Supermarket chains lose sales to empty shelves and wrong price labels, and checking them by hand takes staff hours every night. We make service robots and supply them to such chains. We need a shelf-scanning retail robot: it drives itself along the aisles, lights and photographs the shelf on its left, and returns to a charging dock. It works while shoppers are present, on polished floors that may be wet. Staff with a key must be able to push it aside when it is switched off, and to do routine upkeep without taking covers off.

We have the shop and suppliers usual in this trade: assembly, machining, moulding, casting, sheet metal, forming, printing, extrusion, welding, finishing and electronics.

| Need | Target or limit |
|---|---|
| Volume | 200 a year |
| Footprint, height | 650 × 650 mm, 2.2 m at most |
| Mass | 100 kg at most |
| Turning | on the spot, within a 0.9 m circle |
| Scanning | 0.2 m/s, 200 mm from the shelf |
| Labels read in one pass | 0.4 to 1.7 m above the floor; bottom shelf in view too |
| Travel | about 1 m/s |
| Braking distance, level floor, friction 0.2 | 0.7 m at most |
| Ramp | drive up and hold on 1:12 |
| Floor joints | 4 mm, from standstill |
| Work between charges | 4 h at 300 W average |
| Existing dock | two 6 mm pins, 32 mm apart, 91 mm above the floor, 20 A; robot may arrive 10 mm to one side |
| Shove from behind | 200 N at 0.8 m height, no damage |
| Store, transport | 10 to 30 °C, −10 to 50 °C |
| Protection of people | performance level d, ISO 13849-1 |

## Design

**What the aisle asks for**

Four cases size the robot. At the 100 kg limit a 1:12 ramp pulls back with 981 × 0.083 = 81 N. A wet floor gives a friction of only 0.2 for stopping. A shove of 200 N arrives 0.8 m up. And a tall camera column must hold its aim while its plastic covers grow and shrink.

**Ten fixed cameras, not one on a lift**

One camera on a lift would save nine. But if a picture covers about 157 mm of shelf, the robot passes it in 0.157 / 0.2 = 0.8 s. In that time the lift would have to cross 1.1 m, at 1.4 m/s or more, and stop for each picture. So I stack ten cameras at a pitch of 157 mm, from 405 to 1,818 mm. Each needs a field of about 43° to cover its pitch at 200 mm. Together they see from about 0.33 to 1.90 m. An eleventh, simpler camera at 125 mm watches the bottom shelf. A column of 24 lamps stands beside them.

**Wheels in the middle**

Driving wheels at the rear leave more room in front, but with their axle 200 mm behind the centre the front corners of this body would sweep a circle of 1.08 m. With the axle in the middle the circle is 0.75 m. Four swivel casters carry the corners.

Rigid wheels would then lose the floor. At the foot of a 1:12 ramp the casters bridge the bend, and the wheels would hang 8.6 mm in the air. Each wheel therefore sits on a 120 mm swing arm with 10 mm of travel either way. A coil spring above the axle, 3 mm wire with eight working coils and 5.2 N/mm, is 125 mm long when free and presses with 235 N at its fitted 80 mm. With the weight of the drive, each wheel carries 273 N.

**Which way the arms point**

The floor force acts 75 mm below the pivot, so it changes the wheel load by 75/120 of itself. If the arms trail, braking lifts the wheels: at friction 0.2 they give 97 N, and 100 kg needs 0.52 m to stop. If they lead, braking presses the wheels down: 125 N and 0.40 m. Among shoppers the shorter stop counts, so the arms lead.

The price is pull. Driving forward unloads the wheels, and at a dry friction of 0.6 they pull 238 N together, on a wet ramp at 0.2 only 97 N. The ramp needs 81 N. This sets the springs: 15 mm shorter, they would leave 195 N on each wheel and 69 N of pull in the wet.

**Motor, brake and bearings**

On the ramp each wheel needs 40.5 N × 0.075 m = 3.0 N m. The bought gearmotor, 125 W with a 20:1 planetary gearbox, gives 5 N m rated and 12 peak. At 127 rpm the 150 mm wheel runs at 1.0 m/s. The 0.3 N m spring brake holds 0.3 × 20 / 0.075 = 80 N per wheel, 160 N in all.

The gearbox should not carry the robot. The axle runs in two 6004 bearings in the arm, whose nose reaches into the wheel. If half of a 100 kg robot lands on one wheel, the outer bearing sees about 800 N, far below its capacity of several kilonewtons.

**A frame that carries, covers that only cover**

Load-bearing shells would need thick mouldings and large tools for 200 sets a year. Instead a welded chassis of 4 and 6 mm S355 carries drives, casters and battery. Above it stand 6 mm aluminium decks, four 30 × 30 mm uprights and a folded top deck. The mast is an 80 × 80 mm aluminium profile, bolted at its foot and again to the top deck. Its slots take cameras, lamps and cover mounts at any height, which a welded mast would need separate machined seats for.

The rear sensor pod takes the shove. Its 4 mm bracket has an opening for a hand, which leaves one leg 72 mm wide. Alone, that leg would see 200 N × 133 mm / 192 mm³ = 139 MPa, plus twist, against a yield near 190. A brace therefore leads the push to the head of an upright.

**How the pieces are made**

The large covers are vacuum-formed ABS with 3 mm walls. They are divided so that each draws off its tool. Flat covers, decks and sheet brackets are laser-cut, and folded where needed. Arms are milled from 6061 and axles turned from C45. Pods, funnels and hinge parts are printed in nylon powder, because they combine hollow shapes, bosses and curved bonding faces.

**Plastic on a metal mast**

Over 40 K, ABS outgrows aluminium by 2.7 mm a metre. Transport at −10 °C is 30 K below assembly. I clamp the black face at 1,100 mm and the mast covers at 1,295 mm. Elsewhere they slide under shoulder screws, in slots that lengthen with distance and allow 40 K either way.

**Seeing people, and stopping**

Two safety lidars look out of a 26 mm slot all round the body, one in front and one behind. They and the stop button act on a safety relay, which first has the drives brake, then cuts their torque on two channels. Relay and motor driver are bought to performance level d. The stop button stands on the rear mast cover, 1,140 mm above the floor; in the skirt, at 180 mm, it would be low for a standing person.

Cables must cross that slot. All but one thin camera cable go up in a 40 mm sleeve beside the mast profile, where the profile blocks the rear lidar's view anyway.

**Power, dock and air**

The 25.6 V, 60 Ah pack holds 1,536 Wh and lies low, above the motors. The dock sockets float on rubber behind a funnel whose mouth is 14 mm wider than its throat on each side. The bracket behind them is designed for both drives stalled: 2 × 12 / 0.075 = 320 N.

Two fans blow filtered air into the body. If the filter halves their free flow to 64 m³/h, 300 W warm the air by 14 K.

**Cables up the mast**

Shelf camera cables climb the rear of the profile together with the stop button's lead, the head's USB and fan cables its front. Lamp power passes from board to board. From the fourth camera up, each cable leaves the trunk at the tie below its camera. Motor leads hang in slack loops, since the arms swing.

**Building and servicing it**

The order runs upward: chassis, casters and drives; battery and base deck; the mast, built on the bench; body floor, computers and top deck; covers last. Harnesses go in as each level is reached. Lugs and feet go on the frame first, and skirts, shells and hood are glued to them there, so the frame sets the seams.

Main switch, the three main fuses, brake release and filter drawer lie behind one locked door. The battery slides out forward, but only after both skirts, its plugs and two straps are off. That keeps the pack low, but the buyer has yet to say whether a battery change is routine upkeep; if so, the skirts need openings for pack and plugs.

**Check against the brief**

- Volume: the processes suit 200 a year; not costed.
- Size: met, 559 × 583 × 2,000 mm over screw heads, for 650 × 650 × 2,200 mm.
- Mass: 91 kg estimated from the volumes and the weights of the bought parts, before cables; to be weighed.
- Turning: met, 0.75 m for 0.9 m.
- Scanning speed: met, 25 rpm at the wheel. Label range: the camera spacing covers it if the lenses have the 43°, which is still to be specified, as is the field of the camera for the bottom shelf; sharpness at 200 mm is to be tested.
- Travel: met, 1.0 m/s.
- Braking: 0.42 m, as the drives slow down at 1.2 m/s²; at 100 kg the wheels' grip would allow 0.40 m. Both are before reaction time, for which the limit of 0.7 m leaves 0.28 s; to be tested.
- Ramp: met by calculation at 100 kg in the dry, with 238 N of grip and 160 N of brake. Driving up in the wet isn't shown: at a friction of 0.2 the wheels pull 0.2 × 546 / (1 + 0.2 × 75/120) = 97 N, for the 81 N and about 10 N of rolling drag, 2% of the casters' load. The springs' tolerance can use up the 6 N left, so it and the drag must be measured, and the springs made stronger if need be. The strong springs take load off the casters, so a shove or a quick stop rocks the robot sooner.
- Floor joint: by static sums the two front casters need about 130 N of the 238 N at 91 kg, and about 160 N at 100 kg; to be tested. In the wet it is missed, as the wheels pull only 97 N: the casters need larger wheels, and the tyres more grip in the wet, as a driving wheel climbs a 4 mm edge square on only from a friction of 24/71 = 0.34.
- Running time: met with a new pack, 5.1 h at 300 W for 4 h; the pack must be changed before it has aged to 78%.
- Dock: the sockets fit the pins' spacing and height, and their bands are rated 60 A for the 20 A. The funnel catches a plug 14 mm to one side, if the plug itself can shift; to be tested. If the buyer's can't, funnel and sockets must float by the 10 mm.
- Shove: not met with the front casters blocked, as it tips at about 180 N; strength to be tested.
- Pushing aside, upkeep: the door key gives access to brake release, main fuses and filter. The release has to be held down while the robot is pushed; to be tried with one person.
- Temperature: the slots cover transport for the black face and mast covers; the strain in the glued shells, skirts and hood is to be worked out; cooling at 30 °C is to be tested.
- Performance level d: relay and motor driver are rated for it; lidars, stop button and the whole chain are to be assessed.

Tipping is the weak spot. A held push toward the shelf at 1.5 m topples the robot at about 893 N × 161 mm / 1,500 mm = 96 N, with the centre of mass estimated 34 mm toward the mast. From behind, the rear casters lift first and it rocks on its springs; at about 131 N the wheels slide and it moves off, before the brakes slip at 160 N, as the wheels then carry only (893 N × 170 mm − 131 N × 835 mm) / 193 mm = 220 N and grip with 0.6 of it; with the front casters blocked, it tilts by 3° before the wheels hang, which takes about 21 mm off the 191 mm between casters and centre of mass, and 893 N × 170 mm / 835 mm = 182 N at pod height tips it. I kept the base inside the mast's face and added no ballast: to centre the mass, the casters opposite the mast would have to carry 91 × 34 / 195 = 16 kg of steel, and the robot would weigh 107 kg.

So the casters must stand further out under a larger skirt, within 650 mm and the 0.9 m circle, at the cost of room to the shelf. On the mast side 42 mm would lift the 96 N to 893 N × 203 mm / 1,500 mm = 121 N, and in front 20 mm would lift the 182 N to 893 N × 192 mm / 835 mm = 205 N; both are to be tested. With the centre of mass only estimated, 5 N to spare is too little, so the front must go out further than that. If the risk assessment finds 121 N too little among shoppers, the mast side must go out further still. Caster beams, base deck, skirts and the mast's foot have to be worked out anew for this. The model that follows doesn't have it yet, and it holds up the release.

design.py (build123d, millimetres) builds the pieces and their assembly, and ends with product, the parts list, where each made piece names the folder of its shop programs. Its other words: bodies: what moves as one, the first standing still; joins: how the copies of a body hold; joints: a tree, each at 0 in the pose drawn; stops: copies that meet at the end of a range; couples: gears, screws, belts and cables; rolls: how it runs on the floor; springs: their two ends; order: each copy with the way it comes from, and how far; show: about six seconds of the product at work; along: threaded on before the wire is fixed; slings: cloth or cord fast to two bodies; yearly: how many are made in a year; spec: the ratings, loads, sizes and flows of such a product; drives: what moves each axis; harnesses: wires and cables with their ends, holds and runs, cut to length. Part 1 of 4:

FILE: design.py
import functools
import math
from collections import defaultdict
from contextlib import contextmanager

from build123d import *


# Shelf-scanning robot. It drives toward -Y; the mast and the shelf are at +X, its own left.

# ---- Skin
WALL, SEAM, BOND = 3, 0.8, 0.1  # formed wall, gap between covers, glue line
SIDE_DRAFT, CROWN = 1.3, 9  # the flanks fall away from y = 0; front and rear are crowned
# Rows: height, half width, front, rear, front corner radius, rear corner radius
BODY_ROWS = [(262, 271, -290, 270, 36, 85), (668, 235, -259, 238, 36, 78), (990, 189, -204, 203, 36, 66)]
SKIRT_ROWS = [(85, 273, -293, 290, 42, 88), (248, 269, -291, 271, 38, 85)]
ROLL_ROWS = [(11, 252, -266, 275, 30, 72), (48, 268, -286, 287, 39, 84), SKIRT_ROWS[0]]
HOOD_LINE, HOOD_SWEEP, HOOD_EDGE = [(-260, 938), (-140, 977), (125, 890), (260, 882)], 200, 30
SKIRT_LOW, SKIRT_TOP, SHELL_TOP, HOOD_LOW = 20, 238, 666, 669
BAND_HIGH, BAND_WIDE, BAND_GAP, LENS_GAP = 12, 10, 1, 0.3
BAND_TAPE, FLOOR_INSET = 0.5, 4  # the band sits on foam tape along the edge of the body floor
TAPE_INSET, TAPE_THICK, TAPE_RAIL = 13, 1.5, 5  # the back of the LED tape lies on a rail behind the band
NOTCH_HIGH, NOTCH_RAMP, END_NOTCH, SIDE_NOTCH = 15, 25, (-126, 126), (-195, 135)
FRONT_PANEL, REAR_PANEL, PANEL_CORNER = (200, 125, 790), (225, 125, 458), 20  # wide, high, centre height
DOOR_HALF, DOOR_GAP, HATCH_TOP, HATCH_CORNER = 148, 2, 815, 50
HINGE_Z, HINGE_REACH, HINGE_DEEP, NECK_HIGH, KNUCKLE, CHEEK, DOOR_SWING = (365, 570), 26, 11, 30, 10, 6, 87  # hidden gooseneck hinges
STAY_ANCHOR, STAY_BOSS, STAY_SAG = (-94, 206), (0, 65.5, -18), (-62, 196, 466)  # door stay: under the top deck, on the light box, its slack
FORK_HALF = NECK_HIGH / 2 + 0.3 + CHEEK
LOCK_X, LOCK_Z, LOCK_D, LOCK_FLAT, LOCK_GRIP, LOCK_LIFT, LOCK_TURN = -140, 463, 19, 16, 16.2, 0.15, 90
HATCH_SCREWS = [(125, 785), (133, 705)]
SEAM_SCREW_Y, SEAM_SCREW_Z = 27, (335, 625)
POD_X, POD_WIDE, POD_HIGH, POD_DEEP, POD_SCREW, POD_SEAM, POD_BROW, POD_BLEND = -13, 136, 66, 52, 60, 11, 19, 5
FRONT_POD, REAR_POD = (-236, 621), (196, 835)  # back face, centre height
DOCK_WIDE, DOCK_HIGH, DOCK_Z = 100, 78, 98
CONTACT_Z, DOCK_MOUTH = 91, (90, 50)
DOCK_THROAT, THROAT_LONG = (62, 32), 8
MUSHROOM = (40, 33)
POWER_Y, POWER_Z, PANEL_THREAD = 286, 80, 16

# ---- Mast
HEIGHT, MAST_IN, MAST_OUT, MAST_HALF, MAST_SEAM, MAST_LOW = 2000, 120, 283, 130, 775, 30
MAST_DRAFT, MAST_CORNER, MAST_EDGE = 3, 35, 10
FACE_X = MAST_OUT - WALL
VENT_Y, VENT_LONG, VENT_WIDE, VENT_Z, VENT_PITCH, VENTS = 33, 50, 3, 1872, 6, 19
COVER_SCREW_Y, COVER_SCREW_Z, HEAD_SCREW = 32, (975, 1295, 1615), (80, 1950)
PORT, DOME, STOP, FOOT_PORT = (223, 1205), (171, 1877), (190, 1140), (70, 125)  # the hood lifts off below the stop button
HEAD_POD, TAIL_POD = (210, 1941, 124, 92, 28), (216, 1966, 112, 42, 24)  # x, z, wide, high, deep
HEAD_LENS, HEAD_LENS_SIZE = (14, 12), (58, 50)  # from the middle of its pod
CAMERA_Y, CAMERA_Z = 65, [405 + 157 * k for k in range(10)]
LAMP_Y, LAMP_PITCH, LAMP_LOW, LAMPS, LAMP_BOARDS = -80, 60, 375, 4, 6
LAMP_BOARD_Z = [LAMP_LOW + LAMP_PITCH * (LAMPS * k + (LAMPS - 1) / 2) for k in range(LAMP_BOARDS)]
SPINE_X, SPINE, SPINE_TOP, SLOT, SLOT_LIP, SLOT_DEEP = 180, 80, 1850, 20, 3, 12.3  # light 80 x 80 profile, slot 8 at 40 pitch
LAMP_X, LAMP_BAR_Z, CAMERA_X, CAMERA_SCREW = 254, (400, 850, 1280, 1730), 195, (37, 9)
FACE_POST_Z, RAIL_Y, UPPER_RAIL, LOWER_RAIL = (330, 700, 1100, 1450, 1800), 118, (1380, 1160, 4), (522, 470, 2)  # rails: centre, length, screws
# Over 40 K, ABS outgrows aluminium by 2.7 mm a metre. Face and mast covers are each clamped at one height, and slide under shoulder screws elsewhere
GROWTH, FACE_FIXED, COVER_FIXED, RAIL_TAPE = 0.0027, FACE_POST_Z[2], COVER_SCREW_Z[1], 1.5
CHEEK_FLOAT = 4  # room for the foot of a mast cheek to rise and sink with the face
COVER_SLIDES, FACE_SLIDES = [*((COVER_SCREW_Y, z) for z in COVER_SCREW_Z if z != COVER_FIXED), HEAD_SCREW], [z for z in FACE_POST_Z if z != FACE_FIXED]
SHOULDER, SHOULDERS, SHOULDER_PLAY = 3.2, {3: (4, 7, 1.3, 4), 4: (8, 13, 3, 6), 5: (6, 12, 2, 7)}, 0.4  # by thread: shoulder, head, head height, thread length
MAST_FOOT, FOOT_BOLTS, FOOT_DOWELS = (120, 160, 10), [(x, y) for x in (-18, 42) for y in (-65, 65)], [(-50, -55), (50, 25)]
CAMERA_SIDE, TONGUE, TONGUE_WIDE, BRACKET_SEAT, FOOT_SINK, DOWEL_SEAT = 29, 2, 7.9, 5, 18, 5.97
BRACKET_THICK = CAMERA_Y - CAMERA_SIDE / 2 - SPINE / 2
DEPTH_HOLES, DEPTH_SEAT, DEPTH_THICK, BODY_EYE, TAIL_EYE = (-45, 25), 7.5, 7, 20, 10  # depth sensor in its pod
RANGER_X, RANGER_Z, HEAD_FAN_Z, HUB_Z = 226, 1900, 1928, 1500

# ---- Running gear
WHEEL_D, WHEEL_W, TREAD, TRACK, RATIO = 150, 40, 6, 440, 20
AXLE_Z, AXLE_D, BEARING_D, BEARING_W = WHEEL_D / 2, 20, 42, 12  # bearing 6004
ARM_X, ARM_LONG, ARM_THICK, ARM_HUB, ARM_SWING = 145, 120, 50, 66, 4.8
# Along the axle, outward from the inner face of the arm
INNER_BEARING, OUTER_BEARING, LIP, GUARD = 25, 52, 3, 3
ARM_NOSE, WHEEL_OUT = OUTER_BEARING + BEARING_W + LIP, (TRACK + WHEEL_W) / 2 - ARM_X
KEY, KEY_LONG, KEY_AT = 6, 18, 82
FLANGE, FLANGE_SCREWS, GEARBOX_PCD, GEARBOX_PILOT, GEARBOX_SHAFT = 10, 52, 52, 40, 14  # 60 mm planetary gearbox face
GEARBOX_END, MOTOR_END, BRAKE_END, ENCODER_END = -58, -100, -123, -135
SPRING_X, SPRING_D, SPRING_WIRE, SPRING_FITTED, SPRING_FREE, SPRING_POCKET, PAD, PAD_D = ARM_X + ARM_THICK / 2, 30, 3, 80, 125, 3, 9, 16
SPRING_Z = AXLE_Z + ARM_HUB / 2 - SPRING_POCKET
SEAT_SCREW, TRAVEL = 22, 10
AXLE_BACK, AXLE_HOLES, COLLAR_D, SHOULDER_D, NOSE_D, BUSH_D, ARM_THREAD = 3, 18, 26, 37, 54, 14, 12
CIRCLIP, CIRCLIP_GROOVE, CIRCLIP_FACE, END_WASHER = 1.75, (44.5, 1.85), INNER_BEARING - 0.1, 4  # DIN 472
SPIGOT_D, SPIGOT, PILOT_DEEP, FLANGE_SINK = BEARING_D - 0.04, 2, 3.5, 5.5
RIM, WHEEL_HOLE, KEYSEAT, KEYWAY = 6, 32, AXLE_D / 2 - 3.5, AXLE_D / 2 + 2.8  # DIN 6885
RIM_D, GROOVE_D, RIM_GROOVE, RIM_GROOVES = WHEEL_D - 2 * TREAD, 133, 3, (WHEEL_OUT - WHEEL_W + 4, WHEEL_OUT - 7)  # the grooves' root, width and inner edges
FLUTES, FLUTE_D, FLUTE_DEEP, FLUTE_LONG = 12, 12, 2, 22
PIN_GROOVE, PIN_TAIL, CLIP_GROOVE = ARM_THICK + 1.2, -23, (9, 1.15)  # DIN 6799
PIN_FLATS = 24  # an ISO 691 spanner holds the pin here against its lock nut
# The casters stand as far out as leaves their sweep 5 mm from the skirt; the nose is the squarer end, so both beams lie a little forward
CASTER_X, CASTER_Y, BEAM_SHIFT, BEAM_Y, BEAM_WIDE, BEAM_Z = 195, 208, -3, 203, 74, 100
CASTER_D, CASTER_W, CASTER_HIGH, TRAIL, CASTER_PLATE, CASTER_HOLES = 60, 22, 85, 18, 60, (48, 48)
FENDER_Y, FENDER_SCREWS, HOOK_X, HOOK_Y = (74, 124, 153), [(-167, y) for y in (-112, -86, 86, 112)], 238, 141  # round the right wheel, and turned about for the left

# ---- Chassis and frame
STEEL, SHEET, PLATE, TOP_SHEET, POD_SHEET, WINDOW, FILTER = 4, 2, 6, 3, 4, 1.5, 6
PAN_Z, SIDE_X, DECK_Z, FLOOR_Z, TOP_Z = 26, 140, 237, 270, 660  # upper faces
CHASSIS_TOP, BAND_Z = DECK_Z - PLATE, FLOOR_Z + BAND_TAPE
SHELL_LOW = BAND_Z + BAND_HIGH + BAND_GAP
POST_X, POST_Y, DECK_BOLTS = 165, 210, [(-SPINE_X - x, y) for x, y in FOOT_BOLTS[:2]]
BATTERY, BATTERY_X, BATTERY_Z, STRAP_X, STRAP_Y, CRADLE = (240, 360, 100), -10, 122, 75, 198, 3
SPONGE, SPONGE_SQUEEZE, SPONGE_LONG, SPONGE_Y, CRADLE_FOOT, SPACER = 5, 0.26, 40, 155, (95, 178), 13
DOCK_Y, DOCK_BLOCK, DOCK_MOUNT, CONTACT_X, DOCK_FOOT = -229, (92, 46, 16), 36, 16, (30, -248)
CONTACT_D, CONTACT_SEAT, CONTACT_MOUTH, CONTACT_BORE, CONTACT_LEAD, BAND_GROOVE = 10, 3, 14, 6.2, 1.2, (7.2, 6.8, 12)  # sockets for 6 mm pins
RISER, RISER_D, FOOT_CABLE = (118, 101), 34, (248, 98)  # the riser crosses the lidar slot in the shadow of the spine
UPRIGHTS = [(x, y) for x in (-165, 85) for y in (-160, 160)]
TRAY_AT, TRAY_SIZE, TRAY_POSTS, TRAY_FOOT, TRAY_MOUNT, TRAY_RISE = (-50, -10), (280, 240), (250, 200), 50, 20, 120
TRAY_Z = [FLOOR_Z + TRAY_FOOT + TRAY_MOUNT + SHEET + level * (TRAY_RISE + SHEET) for level in (0, 1)]
INTAKE_AT, INTAKE, INTAKE_WALL, INTAKE_SCREWS, INTAKE_FANS = (-40, 178), (208, 116, 41), 2, (198, 80), (100, 0)
DRAWER, DRAWER_Z, DRAWER_SCREW_Z = (203, 113.5, FILTER + 2), BAND_HIGH + 1, 31  # the filter drawer passes over the light band
GRILLE_FRONT, GRILLE_REAR, GRILLE_SIDE, GRILLE_TOP = -243, 222, -218, 695
MAST_BOLT_Z, HOOD_SCREW, BALL_STUD, BALL_Z = (685, 725), (140, 682), (182, -192), 709
BALL_HIGH, FOOT_THICK, FOOT_TOP, BAFFLE_SCREWS = 9, 14, SPACER + 14, [(x, y) for x in (150, 235) for y in (-118, 118)]
BLOCK, CUTTER_R, BRACKET_SCREW_X, BRACKET_SCREW_Y, FOOT_SCREW, SOLE_SCREWS = 15, 3.5, 45, 20, (254, 45), [(243, y) for y in (-90, 90)]
SHELL_LUG_X, SHELL_LUGS = 200, {"Front shell": [(-1, -130), (1, -160)], "Right quarter": [(-1, 115)], "Left quarter": [(1, 143)]}
SKIRT_LUG_X, SKIRT_LUGS = 240, {"Front skirt": [(-1, -60), (-1, -220), (1, -200)], "Rear skirt": [(-1, 55), (-1, 165), (1, 165)]}
SEAM_FEET, PEG_X, PEG_Z = [(228, FLOOR_Z), (SHELL_LUG_X, TOP_Z - TOP_SHEET)], 252, 320
FAN_BORE, FAN_HOLES, DECK_VENTS, ANTENNAS = 76, 71.5, [(35, -95), (35, -5)], [(-188, -70), (-188, 70)]  # 80 mm fan
FRONT_WAY, REAR_WAY = (120, 70, 20, (-90, -115)), (60, 44, 15, (10, 130))  # cable openings in the top deck: wide, long, radius, centre
SERVICE_X, SERVICE_Y, SERVICE_LOW, SERVICE_SCREWS = (-54, 66), 185, 538, [(x, 206) for x in (-44, 58)]  # service panel behind the door
# On it: centre (x, z), opening, depth behind its face, hole pattern
MAIN_SWITCH, FUSE_BOX, RELEASE_AT = ((30, 606), 47, 62, (48, 48)), ((-28, 606), (27, 45), 34, (0, 58)), (4, 554)
# Bought units: centre, body, hole pattern
DRIVER = (0, -172), (140, 80, 28), (86, 92)
IMAGE_PC = (-35, -10), (190, 176, 90), (150, 196)
NAV_PC = (-105, -10), (120, 150, 55), (80, 162)
SWITCH = (-104, 60), (100, 170, 44), (60, 182)
SAFETY = (-212, 100), (36, 70, 70), (0, 82)
IMU = (95, -215), (36, 36, 18), (48, 0)
LIDAR = (0, -230), (60, 60, 60), (72, 44)
REAR_LIDAR = (0, 232)
BACKUP = (162, 155), (70, 40, 50), (82, 0)
# Boards: size and holes; their plugs by pin 1
POWER_BOARD, POWER_BOARD_AT = ((170, 100), [(x, y) for x in (-80, 0, 80) for y in (-45, 45)]), (0, 103)
LIGHT_BOARD, LIGHT_BOARD_AT = ((110, 170), [(x, y) for x in (-50, 50) for y in (-80, 0, 80)]), (22, -10)
STATUS_BOARD, STATUS_PLUG = ((170, 100), [(x, y) for x in (-80, 80) for y in (-45, 45)]), (68, -37)
LAMP_BOARD, LAMP_PLUGS = ((238, 40), [(-60, 0), (60, 0)]), {"J1": (-110, 6), "J2": (110, 6)}
POWER_PLUGS = {"J1": (-60, 40), "J2": (-14, -42), "J3": (-25, 40), "J4": (24, 37.5), "J5": (12, -41), "J6": (40, 42), "J7": (70, -36), "J8": (77, 25),
               "J9": (65, 40), "J10": (-46, 41), "J11": (-50, 22)}
LIGHT_PLUGS = {"J1": (24, 76), "J2": (-14, 62), "J3": (-36, 62), "J4": (-36, -66), "J5": (42, 47), "J6": (42, 58), "J7": (42, 14),
               "J8": (22, -68), "J9": (0, 76), "J10": (36, 36), "J11": (44, -18), "J12": (-40, 8), "J13": (42, 25)}
PCB, BOARD_CORNER, BOARD_HOLE, BOARD_LIFT, LIGHT_BOX = 1.6, 3, 3.2, 8, 28
VOLTS, BODY_AMPS, DRIVE_AMPS, DOCK_AMPS, AUX_VOLTS, LAMP_VOLTS, LAMP_AMPS = 25.6, 11, 10, 20, 24, 14, 2.7
SMA_THREAD = 6.35  # SMA bulkhead, 1/4-36 UNS
CLEAR = {3: 3.4, 4: 4.5, 5: 5.5, 6: 6.6, 8: 9}
PITCH = {3: 0.5, 4: 0.7, 5: 0.8, 6: 1, 8: 1.25, PANEL_THREAD: 1, LOCK_D: 1, SMA_THREAD: 0.706}
# Screwed tie mounts: x, y, direction of the bundle
PAN_TIES = [(0, -70, 90), (0, 15, 90), (-22, 185, 90)]
FLOOR_TIES = [(-200, -90, 90)]
TOP_TIES = [(70, CAMERA_Y, 0)]
SPINE_TIES, CAMERA_TIES = (380, 600, 800, 1000, 1250, 1760), [CAMERA_Z[0] + 85, *(z - 85 for z in CAMERA_Z[3:])]
BEAM_TIE, SIDE_TIE, TIE_SLOTS = (38, 191), (205, 164), 17  # bridges between two slots, in caster beam and chassis side

X, Y, Z = Vector(1, 0, 0), Vector(0, 1, 0), Vector(0, 0, 1)
CUT, KEEP, FAR = Mode.SUBTRACT, Mode.INTERSECT, 2100
BOTH = (-1, 1)


# ---------------------------------------------------------------- Features

def frame(origin, z=Z, x=None):
    """A place whose Z looks along z."""
    return Location(Plane(origin, x_dir=x, z_dir=z))


def along(place, way=Z):
    """A direction of a place, in the product's frame."""
    return (place * Pos(way)).position - place.position


def grid(pitch, at=(0, 0)):
    """The corners of a hole pattern (two holes where one pitch is 0), or a list of holes, about a centre."""
    if isinstance(pitch, list):
        return [(at[0] + x, at[1] + y) for x, y in pitch]
    return sorted({(at[0] + i * pitch[0] / 2, at[1] + j * pitch[1] / 2) for i in BOTH for j in BOTH})


def block(xs, ys, zs, mode=Mode.ADD):
    with Locations((sum(xs) / 2, sum(ys) / 2, sum(zs) / 2)):
        Box(*(abs(b - a) for a, b in (xs, ys, zs)), mode=mode)


def rod(d, z0, z1, at=((0, 0),), mode=Mode.ADD):
    """Cylinders from z0 to z1 along the Z of each place."""
    with Locations(*at), Locations((0, 0, (z0 + z1) / 2)):
        Cylinder(d / 2, abs(z1 - z0), mode=mode)


def bore(d, z0, z1, at=((0, 0),)):
    rod(d, z0, z1, at, CUT)


def tapped(d, deep, places):
    """Blind threads down the Z of each place, with the tap drill's run-out."""
    bore(d, -deep, 0, places)
    bore(d - PITCH[d], -deep - 2 * PITCH[d], 0, places)


def prism(sketch, plane, start, end, mode=Mode.ADD):
    """A sketch laid on a plane and extruded from start to end along its normal."""
    extrude(plane.offset(min(start, end)) * sketch, abs(end - start), dir=plane.z_dir, mode=mode)


def rounded(wide, high, radius, at=(0, 0)):
    with BuildSketch() as s, Locations(at):
        RectangleRounded(wide, high, radius)
    return s.sketch


def outline(points, radius=0):
    with BuildSketch() as s:
        with BuildLine():
            Polyline(*points, close=True)
        make_face()
        if radius:
            fillet(s.vertices(), radius)
    return s.sketch


def routed(points):
    """An outline as the router leaves it: round in its inside corners."""
    corners = [Vector(point) for point in points]
    turns = [(b - a).get_signed_angle(c - b, Z) for a, b, c in zip(corners[-1:] + corners, corners, corners[1:] + corners)]
    hollows = [corner for corner, turn in zip(corners, turns) if turn * sum(turns) < 0]
    with BuildSketch() as s:
        add(outline(points))
        if hollows:
            fillet([v for v in s.vertices() if Vector(v) in hollows], CUTTER_R)
    return s.sketch


def turned(profile):
    """Revolves (diameter, z) corners about Z."""
    revolve(Plane.XZ * outline([(d / 2, z) for d, z in profile]), Axis.Z)


def folded(points, thick, radius):
    """The section of a sheet whose middle runs through points, with that inside radius."""
    with BuildSketch() as s:
        with BuildLine():
            FilletPolyline(*points, radius=radius + thick / 2)
        trace(line_width=thick)
    return s.sketch


def rims(part, d, *heights):
    """The circular edges of that diameter at those heights."""
    return [e for e in part.edges().filter_by(GeomType.CIRCLE) if abs(2 * e.radius - d) < 0.001 and any(abs(e.arc_center.Z - z) < 0.001 for z in heights)]


# ---------------------------------------------------------------- Skin

def plan(row, inset=0):
    """The outline of one row seen from above."""
    _, half, front, rear, front_r, rear_r = row
    half, front, rear = half - inset, front + inset, rear - inset
    nose, tail = ((half - abs(y) * math.tan(math.radians(SIDE_DRAFT)), y) for y in (front + CROWN, rear - CROWN))
    with BuildSketch() as s:
        with BuildLine():
            ThreePointArc((-nose[0], nose[1]), (0, front), nose)
            Polyline(nose, (half, 0), tail)
            ThreePointArc(tail, (0, rear), (-tail[0], tail[1]))
            Polyline((-tail[0], tail[1]), (-half, 0), (-nose[0], nose[1]))
        make_face()
        fillet(s.vertices().group_by(Axis.Y)[0], front_r - inset)
        fillet(s.vertices().group_by(Axis.Y)[-1], rear_r - inset)
    return s.sketch


def sections(rows, inset):
    return [Pos(0, 0, row[0]) * plan(row, inset) for row in rows]


@functools.cache
def hull(inset=0):
    """The white body, or what lies that far inside its skin."""
    with BuildPart() as p:
        loft(sections(BODY_ROWS, inset))
        line = [(y, z - inset) for y, z in HOOD_LINE]
        with BuildSketch(Plane.YZ):
            with BuildLine():
                FilletPolyline(*line, radius=HOOD_SWEEP)
                Polyline(line[-1], (line[-1][0], FAR), (line[0][0], FAR), line[0])
            make_face()
        extrude(amount=MAST_OUT, both=True, mode=CUT)
        fillet([e for e in p.edges() if e.center().Z > HATCH_TOP], HOOD_EDGE - inset)
    return p.part


@functools.cache
def tub(inset=0):
    """The blue base, with its lower edge rolled in."""
    with BuildPart() as p:
        loft(sections(ROLL_ROWS, inset))
        loft(sections(SKIRT_ROWS, inset))
    return p.part


@functools.cache
def column(end, inset=0):
    """The front (-1) or rear (1) half of the mast; it runs on past its trimmed edges."""
    lean, past, half = math.tan(math.radians(MAST_DRAFT)), 8, MAST_HALF - inset
    inner, top, outer, low = MAST_IN + inset, HEIGHT - inset, MAST_OUT + past, MAST_SEAM - past
    with BuildPart() as p:
        prism(outline([(inner - past * lean, -end * past), (inner + half * lean, end * half), (outer, end * half), (outer, -end * past)]), Plane.XY, low, FAR)
        prism(outline([(-end * past, low), (-end * past, top + past * lean), (end * half, top - half * lean), (end * half, low)]), Plane.YZ, 0, FAR, KEEP)
        fillet(p.edges().filter_by(Axis.Z).group_by(Axis.X)[1], MAST_CORNER - inset)
        fillet([e for e in p.faces().sort_by(Axis.Z)[-1].edges() if end * e.center().Y > 0 and e.center().X < MAST_OUT], MAST_EDGE - inset)
    return p.part


def on_skin(body, inside, way):
    """The place where a line from inside leaves the body: Z is the normal, X is level."""
    point, normal = max(body.find_intersection_points(Axis(inside, way)), key=lambda hit: hit[0].dot(way))
    return frame(point, normal, Z.cross(normal))


def on_flank(side, x, y, z):
    """A level place whose X looks square at the flank on that side."""
    return Location((side * x, y, z), (0, 0, 90 - 90 * side + side * math.copysign(SIDE_DRAFT, y)))


def seam_feet(level):
    """Where the two seam blocks of the lower (0) or upper (1) level are screwed to the frame."""
    x, z = SEAM_FEET[level]
    return [on_flank(-1, x, end * SEAM_SCREW_Y, z) for end in BOTH]


def seam_screws(level):
    return [on_skin(hull(), (foot.position.X, foot.position.Y, SEAM_SCREW_Z[level]), along(foot, X)) for foot in seam_feet(level)]


def hatch_screws(sides=BOTH):
    return [on_skin(hull(), (side * x, 0, z), Y) for side in sides for x, z in HATCH_SCREWS]


def mast_screws(y, z, ends=BOTH):
    return [on_skin(column(end), (SPINE_X, end * y, z), -X) for end in ends]


def growth_slot(d, y, z, fixed):
    """The slot for a shoulder screw of that thread: the further from the fixed height, the longer."""
    with BuildSketch() as s, Locations((y, z)):
        SlotCenterToCenter(math.ceil(2 * GROWTH * abs(z - fixed)), SHOULDERS[d][0] + SHOULDER_PLAY, rotation=90)
    return s.sketch


def panel_place(end):
    return on_skin(hull(), (0, 0, (FRONT_PANEL if end < 0 else REAR_PANEL)[2]), Y * end)


def lock_place():
    return on_skin(hull(), (LOCK_X, 0, LOCK_Z), Y) * Pos(0, 0, LOCK_LIFT)


def hinge_place(level):
    """The lower (0) or upper (1) hinge: Z runs up its pin, parallel to the door's left edge, and Y looks out."""
    edge = [on_skin(hull(), (DOOR_HALF, 0, z), Y) for z in HINGE_Z]
    pins = [(spot * Pos(-HINGE_REACH, 0, -HINGE_DEEP)).position for spot in edge]
    up = pins[1] - pins[0]
    return frame(pins[level], up, along(edge[level]).cross(up))


def shell_feet(end):
    """Places on the body floor whose X looks square at the shell: stops behind the front one, bonded feet of the quarters."""
    x, back = (80, 30.5) if end < 0 else (165, 30)
    spots = [on_skin(hull(), (side * x, 0, FLOOR_Z + 28), Y * end) for side in BOTH]
    return [frame((spot.position.X, spot.position.Y, FLOOR_Z), Z, along(spot, X).cross(Z)) * Pos(-back, 0) for spot in spots]


def notch(span):
    """A vent notch in the lower edge of the hood."""
    a, b = span
    return outline([(a - NOTCH_RAMP, HOOD_LOW - NOTCH_HIGH), (b + NOTCH_RAMP, HOOD_LOW - NOTCH_HIGH), (b - NOTCH_RAMP, HOOD_LOW + NOTCH_HIGH), (a + NOTCH_RAMP, HOOD_LOW + NOTCH_HIGH)], 6)


def panel_window(end, gap=0):
    wide, high, z = FRONT_PANEL if end < 0 else REAR_PANEL
    return rounded(wide + 2 * gap, high + 2 * gap, PANEL_CORNER + gap, (0, z))


def pod_window(z):
    return rounded(POD_WIDE + 4, POD_HIGH + 4, 8, (POD_X, z))


def dock_window(gap=0):
    return rounded(DOCK_WIDE + 2 * gap, DOCK_HIGH + 2 * gap, 9 + gap, (0, DOCK_Z))


def button_window():
    with BuildSketch() as s, Locations((0, POWER_Z)):
        Circle(13)
    return s.sketch


def head_window(end):
    x, z, wide, high, _ = HEAD_POD if end < 0 else TAIL_POD
    return rounded(wide - 14, high - 10, 6, (x, z))


def door_outline(gap=0):
    with BuildSketch() as s:
        with Locations((0, (SHELL_LOW + SHELL_TOP) / 2)):
            Rectangle(2 * (DOOR_HALF + gap), SHELL_TOP - SHELL_LOW + 30)
        with Locations((LOCK_X, LOCK_Z)):
            Circle(18 + gap)
        fillet([v for v in s.vertices() if abs(v.Y - LOCK_Z) < 20 and abs(v.X + DOOR_HALF + gap) < 0.01], 7 - gap)
    return s.sketch


def hatch_outline(gap=0):
    high = 2 * (HATCH_TOP - HOOD_LOW + gap)
    return rounded(2 * (DOOR_HALF + gap), high, HATCH_CORNER + gap, (0, HOOD_LOW))


def mast_way():
    """The opening that the covers of the body leave for the mast."""
    half, inner = MAST_HALF + 1, MAST_IN - 1
    corner = inner + half * math.tan(math.radians(MAST_DRAFT))
    with BuildSketch() as s:
        Polygon((inner, 0), (corner, -half), (MAST_OUT + 20, -half), (MAST_OUT + 20, half), (corner, half), align=None)
        fillet(s.vertices().group_by(Axis.X)[1], MAST_CORNER + 1)
        fillet(s.vertices().group_by(Axis.X)[0], 50)
    return s.sketch


def half_cover(body, end, low, top):
    """The front or rear half of a body's wall, ending at the mast."""
    add(body())
    block((-FAR, FAR), (end * SEAM / 2, end * FAR), (low, top), KEEP)
    add(body(WALL), mode=CUT)
    block((0, FAR), (-MAST_HALF - 1, MAST_HALF + 1), (0, FAR), CUT)


# ---------------------------------------------------------------- Formed covers

def make_front_skirt():
    with BuildPart() as p:
        half_cover(tub, -1, SKIRT_LOW, SKIRT_TOP)
        prism(dock_window(), Plane.XZ, 0, FAR, CUT)
    return p.part


def make_rear_skirt():
    with BuildPart() as p:
        half_cover(tub, 1, SKIRT_LOW, SKIRT_TOP)
        prism(button_window(), Plane.XZ, 0, -FAR, CUT)
    return p.part


def make_front_shell():
    with BuildPart() as p:
        half_cover(hull, -1, SHELL_LOW, SHELL_TOP)
        prism(pod_window(FRONT_POD[1]), Plane.XZ, 0, FAR, CUT)
        bore(CLEAR[3], -5, 2, [seam_screws(level)[0] for level in (0, 1)])
    return p.part


def make_quarter(side):
    """The rear corner beside the door: right (-1) or left (1)."""
    with BuildPart() as p:
        half_cover(hull, 1, SHELL_LOW, SHELL_TOP)
        prism(door_outline(DOOR_GAP), Plane.XZ, 0, -FAR, CUT)
        block((0, -side * FAR), (0, FAR), (0, FAR), CUT)
        if side < 0:
            bore(CLEAR[3], -5, 2, [seam_screws(level)[1] for level in (0, 1)])
    return p.part


def make_door():
    with BuildPart() as p:
        half_cover(hull, 1, SHELL_LOW, SHELL_TOP)
        prism(door_outline(), Plane.XZ, 0, -FAR, KEEP)
        prism(panel_window(1), Plane.XZ, 0, -FAR, CUT)
        bore(LOCK_D + 0.2, -5, 2, [lock_place()])
    return p.part


def make_hood():
    with BuildPart() as p:
        add(hull())
        block((-FAR, FAR), (-FAR, FAR), (HOOD_LOW, FAR), KEEP)
        add(hull(WALL), mode=CUT)
        prism(mast_way(), Plane.XY, 0, FAR, CUT)
        prism(panel_window(-1), Plane.XZ, 0, FAR, CUT)
        prism(notch(END_NOTCH), Plane.XZ, 0, FAR, CUT)
        prism(notch(SIDE_NOTCH), Plane.YZ, -FAR, -DOOR_HALF, CUT)
        prism(hatch_outline(SEAM), Plane.XZ, 0, -FAR, CUT)
        prism(pod_window(REAR_POD[1]), Plane.XZ, 0, -FAR, CUT)
    return p.part


def make_hatch():
    with BuildPart() as p:
        add(hull())
        block((-FAR, FAR), (0, FAR), (HOOD_LOW, FAR), KEEP)
        prism(hatch_outline(), Plane.XZ, 0, -FAR, KEEP)
        add(hull(WALL), mode=CUT)
        prism(notch(END_NOTCH), Plane.XZ, 0, -FAR, CUT)
        prism(pod_window(REAR_POD[1]), Plane.XZ, 0, -FAR, CUT)
        bore(CLEAR[4], -5, 2, hatch_screws())
    return p.part


def make_status_lens(end):
    with BuildPart() as p:
        prism(panel_window(end, -LENS_GAP), Plane.XZ, 0, -end * FAR)
        add(hull(), mode=KEEP)
        add(hull(WALL), mode=CUT)
    return p.part


def make_mast_cover(end):
    with BuildPart() as p:
        add(column(end))
        block((0, MAST_OUT), (end * SEAM / 2, end * FAR), (MAST_SEAM + SEAM, FAR), KEEP)
        add(column(end, WALL), mode=CUT)
        prism(head_window(end), Plane.XZ, 0, -end * FAR, CUT)
        with BuildSketch(Plane.YZ), Locations([(end * VENT_Y, VENT_Z + k * VENT_PITCH) for k in range(VENTS)]):
            SlotOverall(VENT_LONG, VENT_WIDE)
        extrude(amount=MAST_IN + 10, mode=CUT)
        bore(PANEL_THREAD + 0.2, 0, FAR, [frame((x, 0, z), Y * end) for x, z in ([PORT, DOME] if end < 0 else [PORT, STOP])])
        bore(CLEAR[3], -5, 2, mast_screws(COVER_SCREW_Y, COVER_FIXED, [end]))
        for y, z in COVER_SLIDES:
            prism(growth_slot(3, end * y, z, COVER_FIXED), Plane.YZ, 0, MAST_IN + 20, CUT)
    return p.part


# ---------------------------------------------------------------- Flat covers

def rail_screws(rail):
    centre, long, count = rail
    return [centre + (long - 50) * (k / (count - 1) - 0.5) for k in range(count)]


def face_screws(rail):
    return [frame((MAST_OUT, end * RAIL_Y, z), X) for end in BOTH for z in rail_screws(rail)]


def make_optical_face():
    half, top = MAST_HALF - WALL - 0.4, HEIGHT - WALL - 0.6
    eave = top - half * math.tan(math.radians(MAST_DRAFT))
    with BuildPart() as p:
        with BuildSketch(Plane.YZ.offset(FACE_X)) as s:
            Polygon((-half, FLOOR_Z), (half, FLOOR_Z), (half, eave), (0, top), (-half, eave), align=None)
            fillet(s.vertices().group_by(Axis.Y)[1], MAST_EDGE - WALL)
            with Locations([(CAMERA_Y, z) for z in CAMERA_Z]):
                Circle(16, mode=CUT)
            with Locations([(LAMP_Y, LAMP_LOW + k * LAMP_PITCH) for k in range(LAMPS * LAMP_BOARDS)]):
                Circle(12, mode=CUT)
            with Locations((0, RANGER_Z)):
                RectangleRounded(36, 36, 5, mode=CUT)
            with Locations((SLOT, FACE_FIXED)):
                Circle(CLEAR[5] / 2, mode=CUT)
            for z in FACE_SLIDES:
                add(growth_slot(5, SLOT, z, FACE_FIXED), mode=CUT)
            for z in rail_screws(UPPER_RAIL):
                add([growth_slot(3, end * RAIL_Y, z, FACE_FIXED) for end in BOTH], mode=CUT)
            low, high = rail_screws(LOWER_RAIL)  # each cheek rides on its low screw, so that its top keeps pace with the mast cover
            with Locations([(end * RAIL_Y, low) for end in BOTH]):
                Circle((SHOULDERS[3][0] + SHOULDER_PLAY) / 2, mode=CUT)
            add([growth_slot(3, end * RAIL_Y, high, low) for end in BOTH], mode=CUT)
        extrude(amount=WALL)
    return p.part


def make_window_strip():
    with BuildPart() as p:
        prism(rounded(CAMERA_Z[-1] - CAMERA_Z[0] + 50, 46, 4), Plane.XY, 0, WINDOW)
    return p.part


def make_mast_cheek():
    """The lower part of the mast's front or rear face, beside the tapering body."""
    floor_edge = BODY_ROWS[0][1] - FLOOR_INSET
    with BuildPart() as p:
        prism(outline([(235, FLOOR_Z), (MAST_OUT, FLOOR_Z), (MAST_OUT, MAST_SEAM), (195, MAST_SEAM)]), Plane.XZ, -WALL / 2, WALL / 2)
        block((0, floor_edge), (-WALL, WALL), (FLOOR_Z, FLOOR_Z + CHEEK_FLOAT), CUT)  # clears the body floor behind the light band
        with BuildSketch(Plane.XZ), Locations((PEG_X, PEG_Z)):  # for the shell's peg
            SlotCenterToCenter(2 * CHEEK_FLOAT, CLEAR[6], rotation=90)
        extrude(amount=WALL, both=True, mode=CUT)
    return p.part


def rail_section():
    return outline([(0, 0), (15, 0), (15, 3), (3, 3), (3, 15), (0, 15)])


def make_face_rail(rail):
    """Angle 15 x 15 x 3, taped inside a mast cover or cheek."""
    centre, long, _ = rail
    with BuildPart() as p:
        prism(rail_section(), Plane.XY, -long / 2, long / 2)
        bore(3, 0, 3, [frame((0, MAST_HALF - WALL - RAIL_TAPE - RAIL_Y, z - centre), X) for z in rail_screws(rail)])
    return p.part


def make_rail_tape(rail):
    """Acrylic foam bears a shear of three times its thickness; the cover's growth asks for one."""
    with BuildPart() as p:
        block((0, 15), (-RAIL_TAPE, 0), (-rail[1] / 2, rail[1] / 2))
    return p.part


def make_foot_cover():
    """The mast's lowest part, beside the skirt. It hangs from the base deck, and its sole leads a kick into the left fender."""
    web, half, lip, sole, toe = FACE_X - SHEET / 2, MAST_HALF - SHEET / 2, DECK_Z + SHEET / 2, PAN_Z + PLATE + SHEET / 2, 110
    with BuildPart() as p:
        prism(folded([(255, -half), (web, -half), (web, half), (255, half)], SHEET, SHEET), Plane.XY, MAST_LOW, CHASSIS_TOP - 1)
        prism(folded([(web, lip - 20), (web, lip), (245, lip)], SHEET, SHEET), Plane.XZ, -60, 60)
        block((0, FAR), (-toe - SHEET, toe + SHEET), (0, sole + 5), CUT)  # bend reliefs
        prism(folded([(web, sole + 20), (web, sole), (234, sole)], SHEET, SHEET), Plane.XZ, -toe, toe)
        prism(rounded(WHEEL_W + 14, 2 * FENDER_Y[0], 5, (TRACK / 2, 0)), Plane.XY, 0, AXLE_Z, CUT)
        bore(5.4, 0, AXLE_Z, SOLE_SCREWS)  # M4 clinch nuts
        bore(CLEAR[4], AXLE_Z, FAR, [(FOOT_SCREW[0], end * FOOT_SCREW[1]) for end in BOTH])
        bore(PANEL_THREAD + 0.2, 0, FAR, [frame((0, *FOOT_PORT), X)])
    return p.part


def make_foot_face():
    low, top = MAST_LOW + 4, DECK_Z - SHEET
    with BuildPart() as p:
        prism(rounded(2 * MAST_HALF - 8, top - low, 4, (0, (low + top) / 2)), Plane.YZ, FACE_X, MAST_OUT)
        bore(PANEL_THREAD + 0.2, 0, FAR, [frame((0, *FOOT_PORT), X)])
    return p.part


def half_ring(end, inset, wide, high=BAND_HIGH):
    """A strip that runs round the front or rear half of the body floor, that far inside the skin."""
    prism(plan(BODY_ROWS[0], inset), Plane.XY, 0, high)
    prism(plan(BODY_ROWS[0], inset + wide), Plane.XY, 0, high, CUT)
    block((-FAR, FAR), (end * BOND, end * FAR), (0, FAR), KEEP)
    block((0, FAR), (-MAST_HALF - 1, MAST_HALF + 1), (0, FAR), CUT)


def make_light_band(end):
    """An opal light guide, lit from its inner edge."""
    with BuildPart() as p:
        half_ring(end, 1, BAND_WIDE)
    return p.part


def make_tape_rail(end):
    """The LED tape sticks to its outer face, and shines outward into the light band."""
    with BuildPart() as p:
        half_ring(end, TAPE_INSET + BOND, TAPE_RAIL)
    return p.part


def make_band_tape(end):
    """Lies under light band and tape rail, and lets their acrylic grow on the aluminium floor."""
    with BuildPart() as p:
        half_ring(end, FLOOR_INSET, TAPE_INSET + BOND + TAPE_RAIL - FLOOR_INSET, BAND_TAPE)
    return p.part


def make_lock_plate():
    """Cemented behind the door; its two flats keep the lock's barrel from turning."""
    with BuildPart() as p:
        with BuildSketch():
            Circle(LOCK_D / 2 + 0.1)
            Rectangle(2 * LOCK_D, LOCK_FLAT + 0.2, mode=KEEP)
        hole = extrude(amount=-WALL, mode=Mode.PRIVATE)
        rod(32, -WALL, 0)
        add(hole, mode=CUT)
    return p.part


def make_door_tab():
    """Cemented behind the right quarter's edge; the door shuts against it."""
    with BuildPart() as p:
        prism(rounded(26, 40, 3), Plane.XY, -WALL, 0)
    return p.part


# ---------------------------------------------------------------- Pods, bezels and bonded blocks

def chin(high, deep, x):
    """The middle of a pod's lower slope, where its depth sensor looks out; Z points into the pod."""
    return frame((x, -deep + 11.5, -high / 2 + 11.5), Y + Z, X)


def pod(wide, high, deep, brow, back, eye, blend=0):
    """A hollow pod that stands out toward -Y, with a window and two screw bosses in its chin."""
    def side_view(wall):
        top, tip, slant = high / 2 - wall, -deep + wall, wall * math.sqrt(2) - 2 * wall
        return outline([(back + wall, -top), (back + wall, top), (tip + brow + slant, top), (tip, top - brow - slant), (tip, -top + 23 + slant), (tip + 23 + slant, -top)])

    with BuildPart() as shell:
        prism(side_view(0), Plane.YZ, -wide / 2, wide / 2)
        if blend:
            fillet([e for e in shell.edges() if e.center().Y < 13 - deep], blend)  # brow, face and chin, and round both ends
        else:
            fillet([e for e in shell.edges().filter_by(Axis.X) if e.center().Y < 1 - deep], 3)
        prism(rounded(wide, high, 6), Plane.XZ, -back, deep, KEEP)
        prism(side_view(2.5), Plane.YZ, 4 - wide / 2, wide / 2 - 4, CUT)
        with BuildSketch(Plane(chin(high, deep, eye))):
            SlotOverall(36, 15)
        extrude(amount=3, both=True, mode=CUT)
        bosses = [chin(high, deep, eye) * Pos(x, 0) for x in DEPTH_HOLES]
        rod(8, 2, DEPTH_SEAT, bosses)
        bore(2.2, 1, DEPTH_SEAT, bosses)
    return shell.part


def make_body_pod():
    ears = [frame((side * POD_SCREW, 0, 12), -Y) for side in BOTH]
    with BuildPart() as p:
        add(pod(POD_WIDE, POD_HIGH, POD_DEEP, POD_BROW, 0, BODY_EYE, POD_BLEND))
        rod(11, 0, 14, ears)
        bore(5, 0, 10, ears)
        bore(2, 0, FAR, [frame((-2, 0, 4), -Y)])  # breather hole
        with BuildSketch(Plane.XY.offset(POD_SEAM)):  # the seam under the brow runs round both ends
            Rectangle(2 * POD_WIDE, 3 * POD_DEEP)
            RectangleRounded(POD_WIDE - 2 * SEAM, 2 * (POD_DEEP - SEAM), POD_BLEND - SEAM, mode=CUT)
        extrude(amount=SEAM, mode=CUT)
        brow = frame((POD_SCREW, POD_BROW - POD_DEEP - 4, POD_HIGH / 2 - 4), Y - Z)
        bore(4, -1, SEAM, [brow, chin(POD_HIGH, POD_DEEP, POD_SCREW)])  # two sunk spots at the sensor's end
    return p.part


def head_place(end):
    x, z = (HEAD_POD if end < 0 else TAIL_POD)[:2]
    return Location((x, end * MAST_HALF, z), (0, 0, 90 + 90 * end))


def head_lens_place():
    return frame((HEAD_LENS[0], -HEAD_POD[4], HEAD_LENS[1]), -Y, X)


def make_head_pod():
    bosses = [head_lens_place() * Pos(side * 22, 0) for side in BOTH]
    with BuildPart() as p:
        add(pod(*HEAD_POD[2:], 7, 4, HEAD_LENS[0]))
        add(head_place(-1).inverse() * column(-1, -2 * BOND), mode=CUT)
        wide, high = HEAD_LENS_SIZE
        prism(rounded(wide + 5, high + 5, high / 2), Plane(head_lens_place()), -2, -5)
        prism(rounded(wide + 0.6, high + 0.6, high / 2 - 0.7), Plane(head_lens_place()), 1, -2, CUT)
        loft([Plane(head_lens_place()).offset(z) * rounded(wide + 2 * rim, high + 2 * rim, high / 2 - 1 + rim) for rim, z in ((0, -1.6), (4, 0.4))], mode=CUT)  # dish round the lens
        rod(8, -4, -12, bosses)
        bore(2.2, -4, -12, bosses)
        bore(32, 0, -12, [head_lens_place()])
    return p.part


def make_tail_pod():
    with BuildPart() as p:
        add(pod(*TAIL_POD[2:], 7, 0, TAIL_EYE))
    return p.part


def make_head_window():
    with BuildPart() as p:
        prism(rounded(*HEAD_LENS_SIZE, HEAD_LENS_SIZE[1] / 2 - 1), Plane.XY, -2, 0)
    return p.part


def make_light_box(end):
    """Bonded behind a status window; it carries the lens in front and the LED board behind."""
    wide, high, _ = FRONT_PANEL if end < 0 else REAR_PANEL
    with BuildPart() as p:
        prism(rounded(wide + 18, high + 18, PANEL_CORNER + 9), Plane.XY, -8, 0)
        prism(rounded(wide - 4, high - 4, PANEL_CORNER - 2), Plane.XY, -LIGHT_BOX, -8)
        prism(rounded(wide - 8, high - 8, PANEL_CORNER - 4), Plane.XY, 2 - LIGHT_BOX, 0, CUT)
        prism(rounded(148, 84, 5), Plane.XY, -LIGHT_BOX, 0, CUT)
        rod(8, -LIGHT_BOX, 10 - LIGHT_BOX, grid(STATUS_BOARD[1]))
        bore(2.2, -LIGHT_BOX, 10 - LIGHT_BOX, grid(STATUS_BOARD[1]))
        if end > 0:
            rod(11, STAY_BOSS[2], -4, [STAY_BOSS[:2]])
            bore(5, STAY_BOSS[2], -8, [STAY_BOSS[:2]])
        add(panel_place(end).inverse() * hull(WALL + BOND), mode=KEEP)
    return p.part


def bezel(neck, flange, back, end):
    """A plug that fills an opening of the skirt flush, with a flange that is bonded behind it."""
    with BuildPart() as rim:
        prism(flange, Plane.XZ, 0, -end * FAR)
        add(tub(WALL + BOND), mode=KEEP)
        add(tub(2 * WALL), mode=CUT)
    with BuildPart() as plug:
        prism(neck, Plane.XZ, -back, -end * FAR)
        add(tub(), mode=KEEP)
        add(rim.part)
    return plug.part


def make_dock_bezel():
    """A funnel under a flat brow. It catches the dock's plug 14 mm aside, and its parallel throat centres it before the pins enter."""
    back = DOCK_Y - DOCK_BLOCK[2] - 17

    def funnel(wall, mode):
        mouth, throat = (rounded(wide + 2 * wall, high + 2 * wall, 4 + wall, (0, CONTACT_Z)) for wide, high in (DOCK_MOUTH, DOCK_THROAT))
        loft([Plane.XZ.offset(THROAT_LONG - back) * throat, Plane.XZ.offset(1 - SKIRT_ROWS[0][2]) * mouth], mode=mode)
        prism(throat, Plane.XZ, -back, THROAT_LONG - back, mode)

    with BuildPart() as p:
        add(bezel(dock_window(-0.3), dock_window(8), back, -1))
        add(tub(2 * WALL), mode=CUT)
        funnel(WALL, Mode.ADD)
        add(tub(), mode=KEEP)
        funnel(0, CUT)
    return p.part


def make_button_bezel():
    axis = [frame((0, POWER_Y, POWER_Z), Y)]
    with BuildPart() as p:
        rod(40, -WALL, 10, axis)
        add(tub(WALL + BOND), mode=KEEP)
        rod(25.4, -WALL, 4, axis)
        bore(21, 0, 10, axis)
        bore(PANEL_THREAD + 0.3, -WALL, 0, axis)
    return p.part


def flank_block(body, place, corners, heights):
    """A block routed from plate: its outline runs through the corners, then along the inside of the flank between two heights."""
    spots = [place.inverse() * on_skin(body(WALL + BOND), place.position + Z * z, along(place, X)) for z in heights]
    prism(routed(corners + [(spot.position.X, spot.position.Z) for spot in spots]), Plane.XZ, -BLOCK / 2, BLOCK / 2)


def lug(body, place):
    """Cemented to a flank; its insert takes a screw from the deck above."""
    with BuildPart() as p:
        flank_block(body, place, [(-8, 0), (-8, -12), (18, -32)], (-32, 0))
        bore(5, -10, 0)
    return p.part


def make_shell_lug():
    return lug(hull, on_flank(1, SHELL_LUG_X, -100, TOP_Z - TOP_SHEET))


def make_skirt_lug():
    return lug(tub, on_flank(1, SKIRT_LUG_X, -100, CHASSIS_TOP))


def hook_place(side, end):
    return on_flank(side, HOOK_X, end * HOOK_Y, PAN_Z)

def make_skirt_hook():
    """Cemented low in a skirt; its tooth slides into a slot of a fender and holds the lower edge both ways."""
    neck = PLATE + 4
    with BuildPart() as p:
        flank_block(tub, hook_place(-1, -1), [(4, neck), (4, 0), (-4, 0), (-4, neck + 12)], (neck + 12, neck))
    return p.part


def lug_places(x, spots, z):
    """Lugs keep their distance from the drafted flank."""
    return [on_flank(side, x + (100 - abs(y)) * math.tan(math.radians(SIDE_DRAFT)), y, z) for side, y in spots]


def shell_lugs(z):
    return lug_places(SHELL_LUG_X, sum(SHELL_LUGS.values(), []), z)


def skirt_lugs(z):
    return lug_places(SKIRT_LUG_X, sum(SKIRT_LUGS.values(), []), z)


def make_peg_block(end):
    """Bonded at the mast end of a shell; its peg enters the cheek."""
    with BuildPart() as p:
        block((PEG_X - 8, MAST_OUT), (end * (MAST_HALF + 1), end * (MAST_HALF + 25)), (PEG_Z - 12, PEG_Z + 12))
        add(hull(WALL + BOND), mode=KEEP)
        rod(6, -7, 1, [frame((PEG_X, end * MAST_HALF, PEG_Z), Y * end)])
        chamfer(p.edges().filter_by(GeomType.CIRCLE).sort_by(Axis((0, 0, 0), Y * end))[0], 1)
    return p.part


def make_hinge_neck():
    """Bonded to the door. It curves round the quarter's edge, so that the pin can lie behind the skin."""
    inner, outer = HINGE_REACH + 3, HINGE_REACH + 12
    with BuildPart() as p:
        with BuildSketch():
            Circle(outer)
            Circle(inner, mode=CUT)
            Rectangle(outer, 2 * outer, align=(Align.MAX, Align.CENTER), mode=KEEP)
            with Locations((0, (KNUCKLE / 2 - outer) / 2)):
                SlotOverall(outer + KNUCKLE / 2, KNUCKLE, rotation=90)
            Polygon((-inner - 4, -12), (-inner - 4, HINGE_DEEP), (-70, HINGE_DEEP), (-70, 4), align=None)
        extrude(amount=NECK_HIGH / 2, both=True)
        for level in (0, 1):
            add(hinge_place(level).inverse() * hull(WALL + BOND), mode=KEEP)
        bore(4.3, -NECK_HIGH, NECK_HIGH)
    return p.part


def make_hinge_fork(level):
    """Bonded behind the left quarter; the stay stops the door before the neck meets its web."""
    r, gap = KNUCKLE / 2, FORK_HALF - CHEEK
    with BuildPart() as p:
        prism(outline([(-23, HINGE_DEEP), (-23, r - 2), (-r, -r), (r, -r), (16, -1), (16, HINGE_DEEP)]), Plane.XY, -FORK_HALF, FORK_HALF)
        add(hinge_place(level).inverse() * hull(WALL + BOND), mode=KEEP)
        block((-HINGE_REACH, 0), (-KNUCKLE, r), (-gap, gap), CUT)
        block((-r - 1, r + 1), (-KNUCKLE, HINGE_DEEP), (-gap, gap), CUT)
        bore(4.1, -FORK_HALF, FORK_HALF)
    return p.part


def make_door_keeper():
    """Bonded behind the right quarter; the cam runs up its ramp and draws the door onto the tabs."""
    with BuildPart() as p:
        prism(outline([(-14, 0), (-14, -LOCK_GRIP), (8, -LOCK_GRIP), (20, 3 - LOCK_GRIP), (20, 0)]), Plane.YZ, 22, 46)
        add(lock_place().inverse() * hull(WALL + BOND), mode=KEEP)
    return p.part


def make_shell_foot():
    """Stands on a spacer on the body floor, and reaches over the light band to a shell's lower edge."""
    with BuildPart() as p:
        flank_block(hull, shell_feet(1)[1], [(-10, SPACER), (-10, FOOT_TOP), (10, FOOT_TOP)], (FOOT_TOP + 14, SPACER))
        bore(8.2, 0, FOOT_TOP)
    return p.part


def make_lower_seam_block():
    foot, screw = seam_feet(0)[0], SEAM_SCREW_Z[0] - FLOOR_Z
    with BuildPart() as p:
        flank_block(hull, foot, [(23, screw - 28), (23, 0), (-16, 0), (-16, FOOT_THICK), (8, FOOT_THICK), (18, screw + 12)], (screw + 12, screw - 13))
        bore(4, -12, 0, [foot.inverse() * seam_screws(0)[0]])
        bore(CLEAR[4], 0, FOOT_THICK)
    return p.part


def make_upper_seam_block():
    foot, screw = seam_feet(1)[0], SEAM_SCREW_Z[1] - SEAM_FEET[1][1]
    with BuildPart() as p:
        flank_block(hull, foot, [(-8, 0), (-8, -14), (14, -14), (22, screw - 12)], (screw - 12, 0))
        bore(4, -12, 0, [foot.inverse() * seam_screws(1)[0]])
        bore(5, -10, 0)
    return p.part


def make_hood_socket():
    """Two sprung jaws that snap over a ball stud; their conical seat carries the hood."""
    low, top = -6, 20
    with BuildPart() as p:
        block((-7, 55), (-7, 7), (low, top))
        block((32, 55), (-12, 12), (low, top))
        add(on_flank(1, *BALL_STUD, BALL_Z).inverse() * hull(WALL + BOND), mode=KEEP)
        revolve(Plane.XZ * outline([(0, low), (5, low), (3.6, -3.5), (3.6, -1.9), (4.1, -0.8), (4.1, 1.56), (0, 5.66)]), Axis.Z, mode=CUT)
        block((-7, 24), (-1.5, 1.5), (low, top), CUT)
        block((7, 24), (-4, 4), (low, top), CUT)
    return p.part


def make_hatch_post(side):
    """Bonded beside the hatch opening; it takes the hatch screws and is screwed to the top deck."""
    foot, low = [frame((side * HOOD_SCREW[0], GRILLE_REAR, HOOD_SCREW[1]), Y)], HOOD_LOW + 5
    with BuildPart() as p:
        block((side * 117, side * 166), (MAST_HALF + 10, FAR), (low, HATCH_TOP - 12))
        add(hull(WALL + 4), mode=CUT)
        block((side * 129, side * 149), (GRILLE_REAR, FAR), (low, GRILLE_TOP))
        rod(11, -11, -WALL - 1, hatch_screws([side]))
        add(hull(WALL + BOND), mode=KEEP)
        block((-150.5, 150.5), (0, GRILLE_REAR), (0, GRILLE_TOP + 2), CUT)
        bore(5, -20, 0, hatch_screws([side]))
        bore(CLEAR[4], 0, 20, foot)
        bore(9, 4, 20, foot)
    return p.part


def make_cover_block():
    """Between spine and mast covers, with a tongue in one slot and a screw in the other."""
    z, back = COVER_SCREW_Z[0], SPINE_X - SPINE / 2
    ridge = MAST_IN + WALL + BOND
    eave = ridge + 40 * math.tan(math.radians(MAST_DRAFT))
    relief = 2 * CUTTER_R + 0.4
    flank = [(back, 3.8 + relief), (back - relief / 2, 3.8 + relief), (back - relief / 2, 3.8), (back + 3, 3.8)]
    tongue = [(x, -SLOT - y) for x, y in flank] + [(x, -SLOT + y) for x, y in reversed(flank)]
    with BuildPart() as p:
        prism(routed([(back, -40), *tongue, (back, 40), (eave, 40), (ridge, 0), (eave, -40)]), Plane.XY, -BLOCK / 2, BLOCK / 2)
        prism(rounded(40, 15.6, CUTTER_R, (back - 26, SLOT)), Plane.XY, -BLOCK, BLOCK, CUT)
        bore(4, -12, 0, [Pos(0, 0, -z) * place for place in mast_screws(COVER_SCREW_Y, z)])
        bore(CLEAR[5], 0, 20, [frame((back, SLOT, 0), -X)])
    return p.part


def head_fan_place():
    return frame((SPINE_X - SPINE / 2, 0, HEAD_FAN_Z), X, -Z)


def head_fan_screws():
    return [head_fan_place() * Pos(*xy) for xy in grid((FAN_HOLES, FAN_HOLES))]


def make_head_bracket():
    """Stands on the spine: one wall carries the exhaust fan, the other the shelf ranger."""
    t = TOP_SHEET
    fan, ranger, floor = SPINE_X - SPINE / 2 - t / 2, RANGER_X - t / 2, SPINE_TOP + t / 2
    with BuildPart() as p:
        prism(folded([(fan, HEAD_FAN_Z + 44), (fan, floor), (ranger, floor), (ranger, RANGER_Z + 14)], t, 4), Plane.XZ, -44, 44)
        for end in BOTH:
            block((SPINE_X, FAR), (end * 31, end * FAR), (SPINE_TOP + 20, FAR), CUT)
        bore(CLEAR[8], 0, FAR, grid((2 * SLOT, 2 * SLOT), (SPINE_X, 0)))
        bore(FAN_BORE, -t, 0, [head_fan_place()])
        bore(CLEAR[4], -t, 0, head_fan_screws())
        bore(3, -t, 0, [frame((RANGER_X, end * 25, RANGER_Z), X) for end in BOTH])
    return p.part


def make_fan_duct():
    """Leads the fan's air to the vents; its arms take the top screws of the mast covers."""
    back, (y, z) = SPINE_X - SPINE / 2 - TOP_SHEET, HEAD_SCREW
    with BuildPart() as p:
        rod(FAN_BORE + 5, -12, -TOP_SHEET, [head_fan_place()])
        prism(rounded(82, 82, 5), Plane(head_fan_place()), -TOP_SHEET - 2.5, -TOP_SHEET)
        rod(10, -12, -TOP_SHEET, head_fan_screws())
        block((back - 7, back), (-y, y), (z - 3, z + 3))
        rod(10, -12, -WALL - BOND, mast_screws(y, z))
        bore(FAN_BORE, -20, 0, [head_fan_place()])
        bore(4, -14, 0, mast_screws(y, z))
        bore(5, -20, 0, head_fan_screws())
    return p.part


def make_cable_sleeve():
    """Hides the cables that cross the lidar slot; its ends sit in deck and floor."""
    d, high = RISER_D, FLOOR_Z - PLATE - DECK_Z
    with BuildPart() as p:
        rod(d - 0.4, -PLATE, high + PLATE)
        rod(d + 6, 0, high)
        bore(d - 5, -PLATE, high + PLATE)
        fillet(rims(p, d - 5, -PLATE, high + PLATE), 1.2)
    return p.part


# ---------------------------------------------------------------- Chassis

def cradle_feet():
    return grid((2 * CRADLE_FOOT[0], 2 * CRADLE_FOOT[1]), (0, BEAM_SHIFT))


def make_chassis_floor():
    ears = [(110, -135), (180, -135), (180, -FENDER_Y[0]), (150, -FENDER_Y[0]), (150, -25), (190, -25)]
    half = [(110, -260), *ears, *((x, -y) for x, y in reversed(ears)), (110, 245)]
    with BuildPart() as p:
        prism(outline(half + [(-x, y) for x, y in reversed(half)], 6), Plane.XY, -STEEL, 0)
        bore(CLEAR[5], -STEEL, 0, [(side * x, y) for side in BOTH for x, y in FENDER_SCREWS])
        bore(16, -STEEL, 0, cradle_feet())  # the driver reaches the battery tray's screws through these
        bore(4, -STEEL, 0, grid(DRIVER[2], DRIVER[0]) + grid((2 * DOCK_FOOT[0], 0), (0, DOCK_FOOT[1])) + [tie[:2] for tie in PAN_TIES])
        bore(3, -STEEL, 0, grid(POWER_BOARD[1], POWER_BOARD_AT))
    return p.part


def make_fender():
    """Runs round a drive wheel, just behind the covers' lower edge, and keeps a kick off the wheel."""
    (near, far, tip), wheel = FENDER_Y, (TRACK + WHEEL_W) / 2 + 3
    slot = [(HOOK_X + 4.5, tip), (HOOK_X + 4.5, HOOK_Y - 12), (HOOK_X - 4.5, HOOK_Y - 12), (HOOK_X - 4.5, tip)]
    half = [(255.5, 20), (252, tip), *slot, (HOOK_X - 14, tip), (HOOK_X - 24, far), (152, far), (152, near), (wheel, near)]
    with BuildPart() as p:
        prism(outline([(-x, y) for x, y in half] + [(-x, -y) for x, y in reversed(half)], 3), Plane.XY, 0, PLATE)
        bore(5, 0, PLATE, FENDER_SCREWS)
        bore(CLEAR[4], 0, PLATE, [(-x, y) for x, y in SOLE_SCREWS])
    return p.part
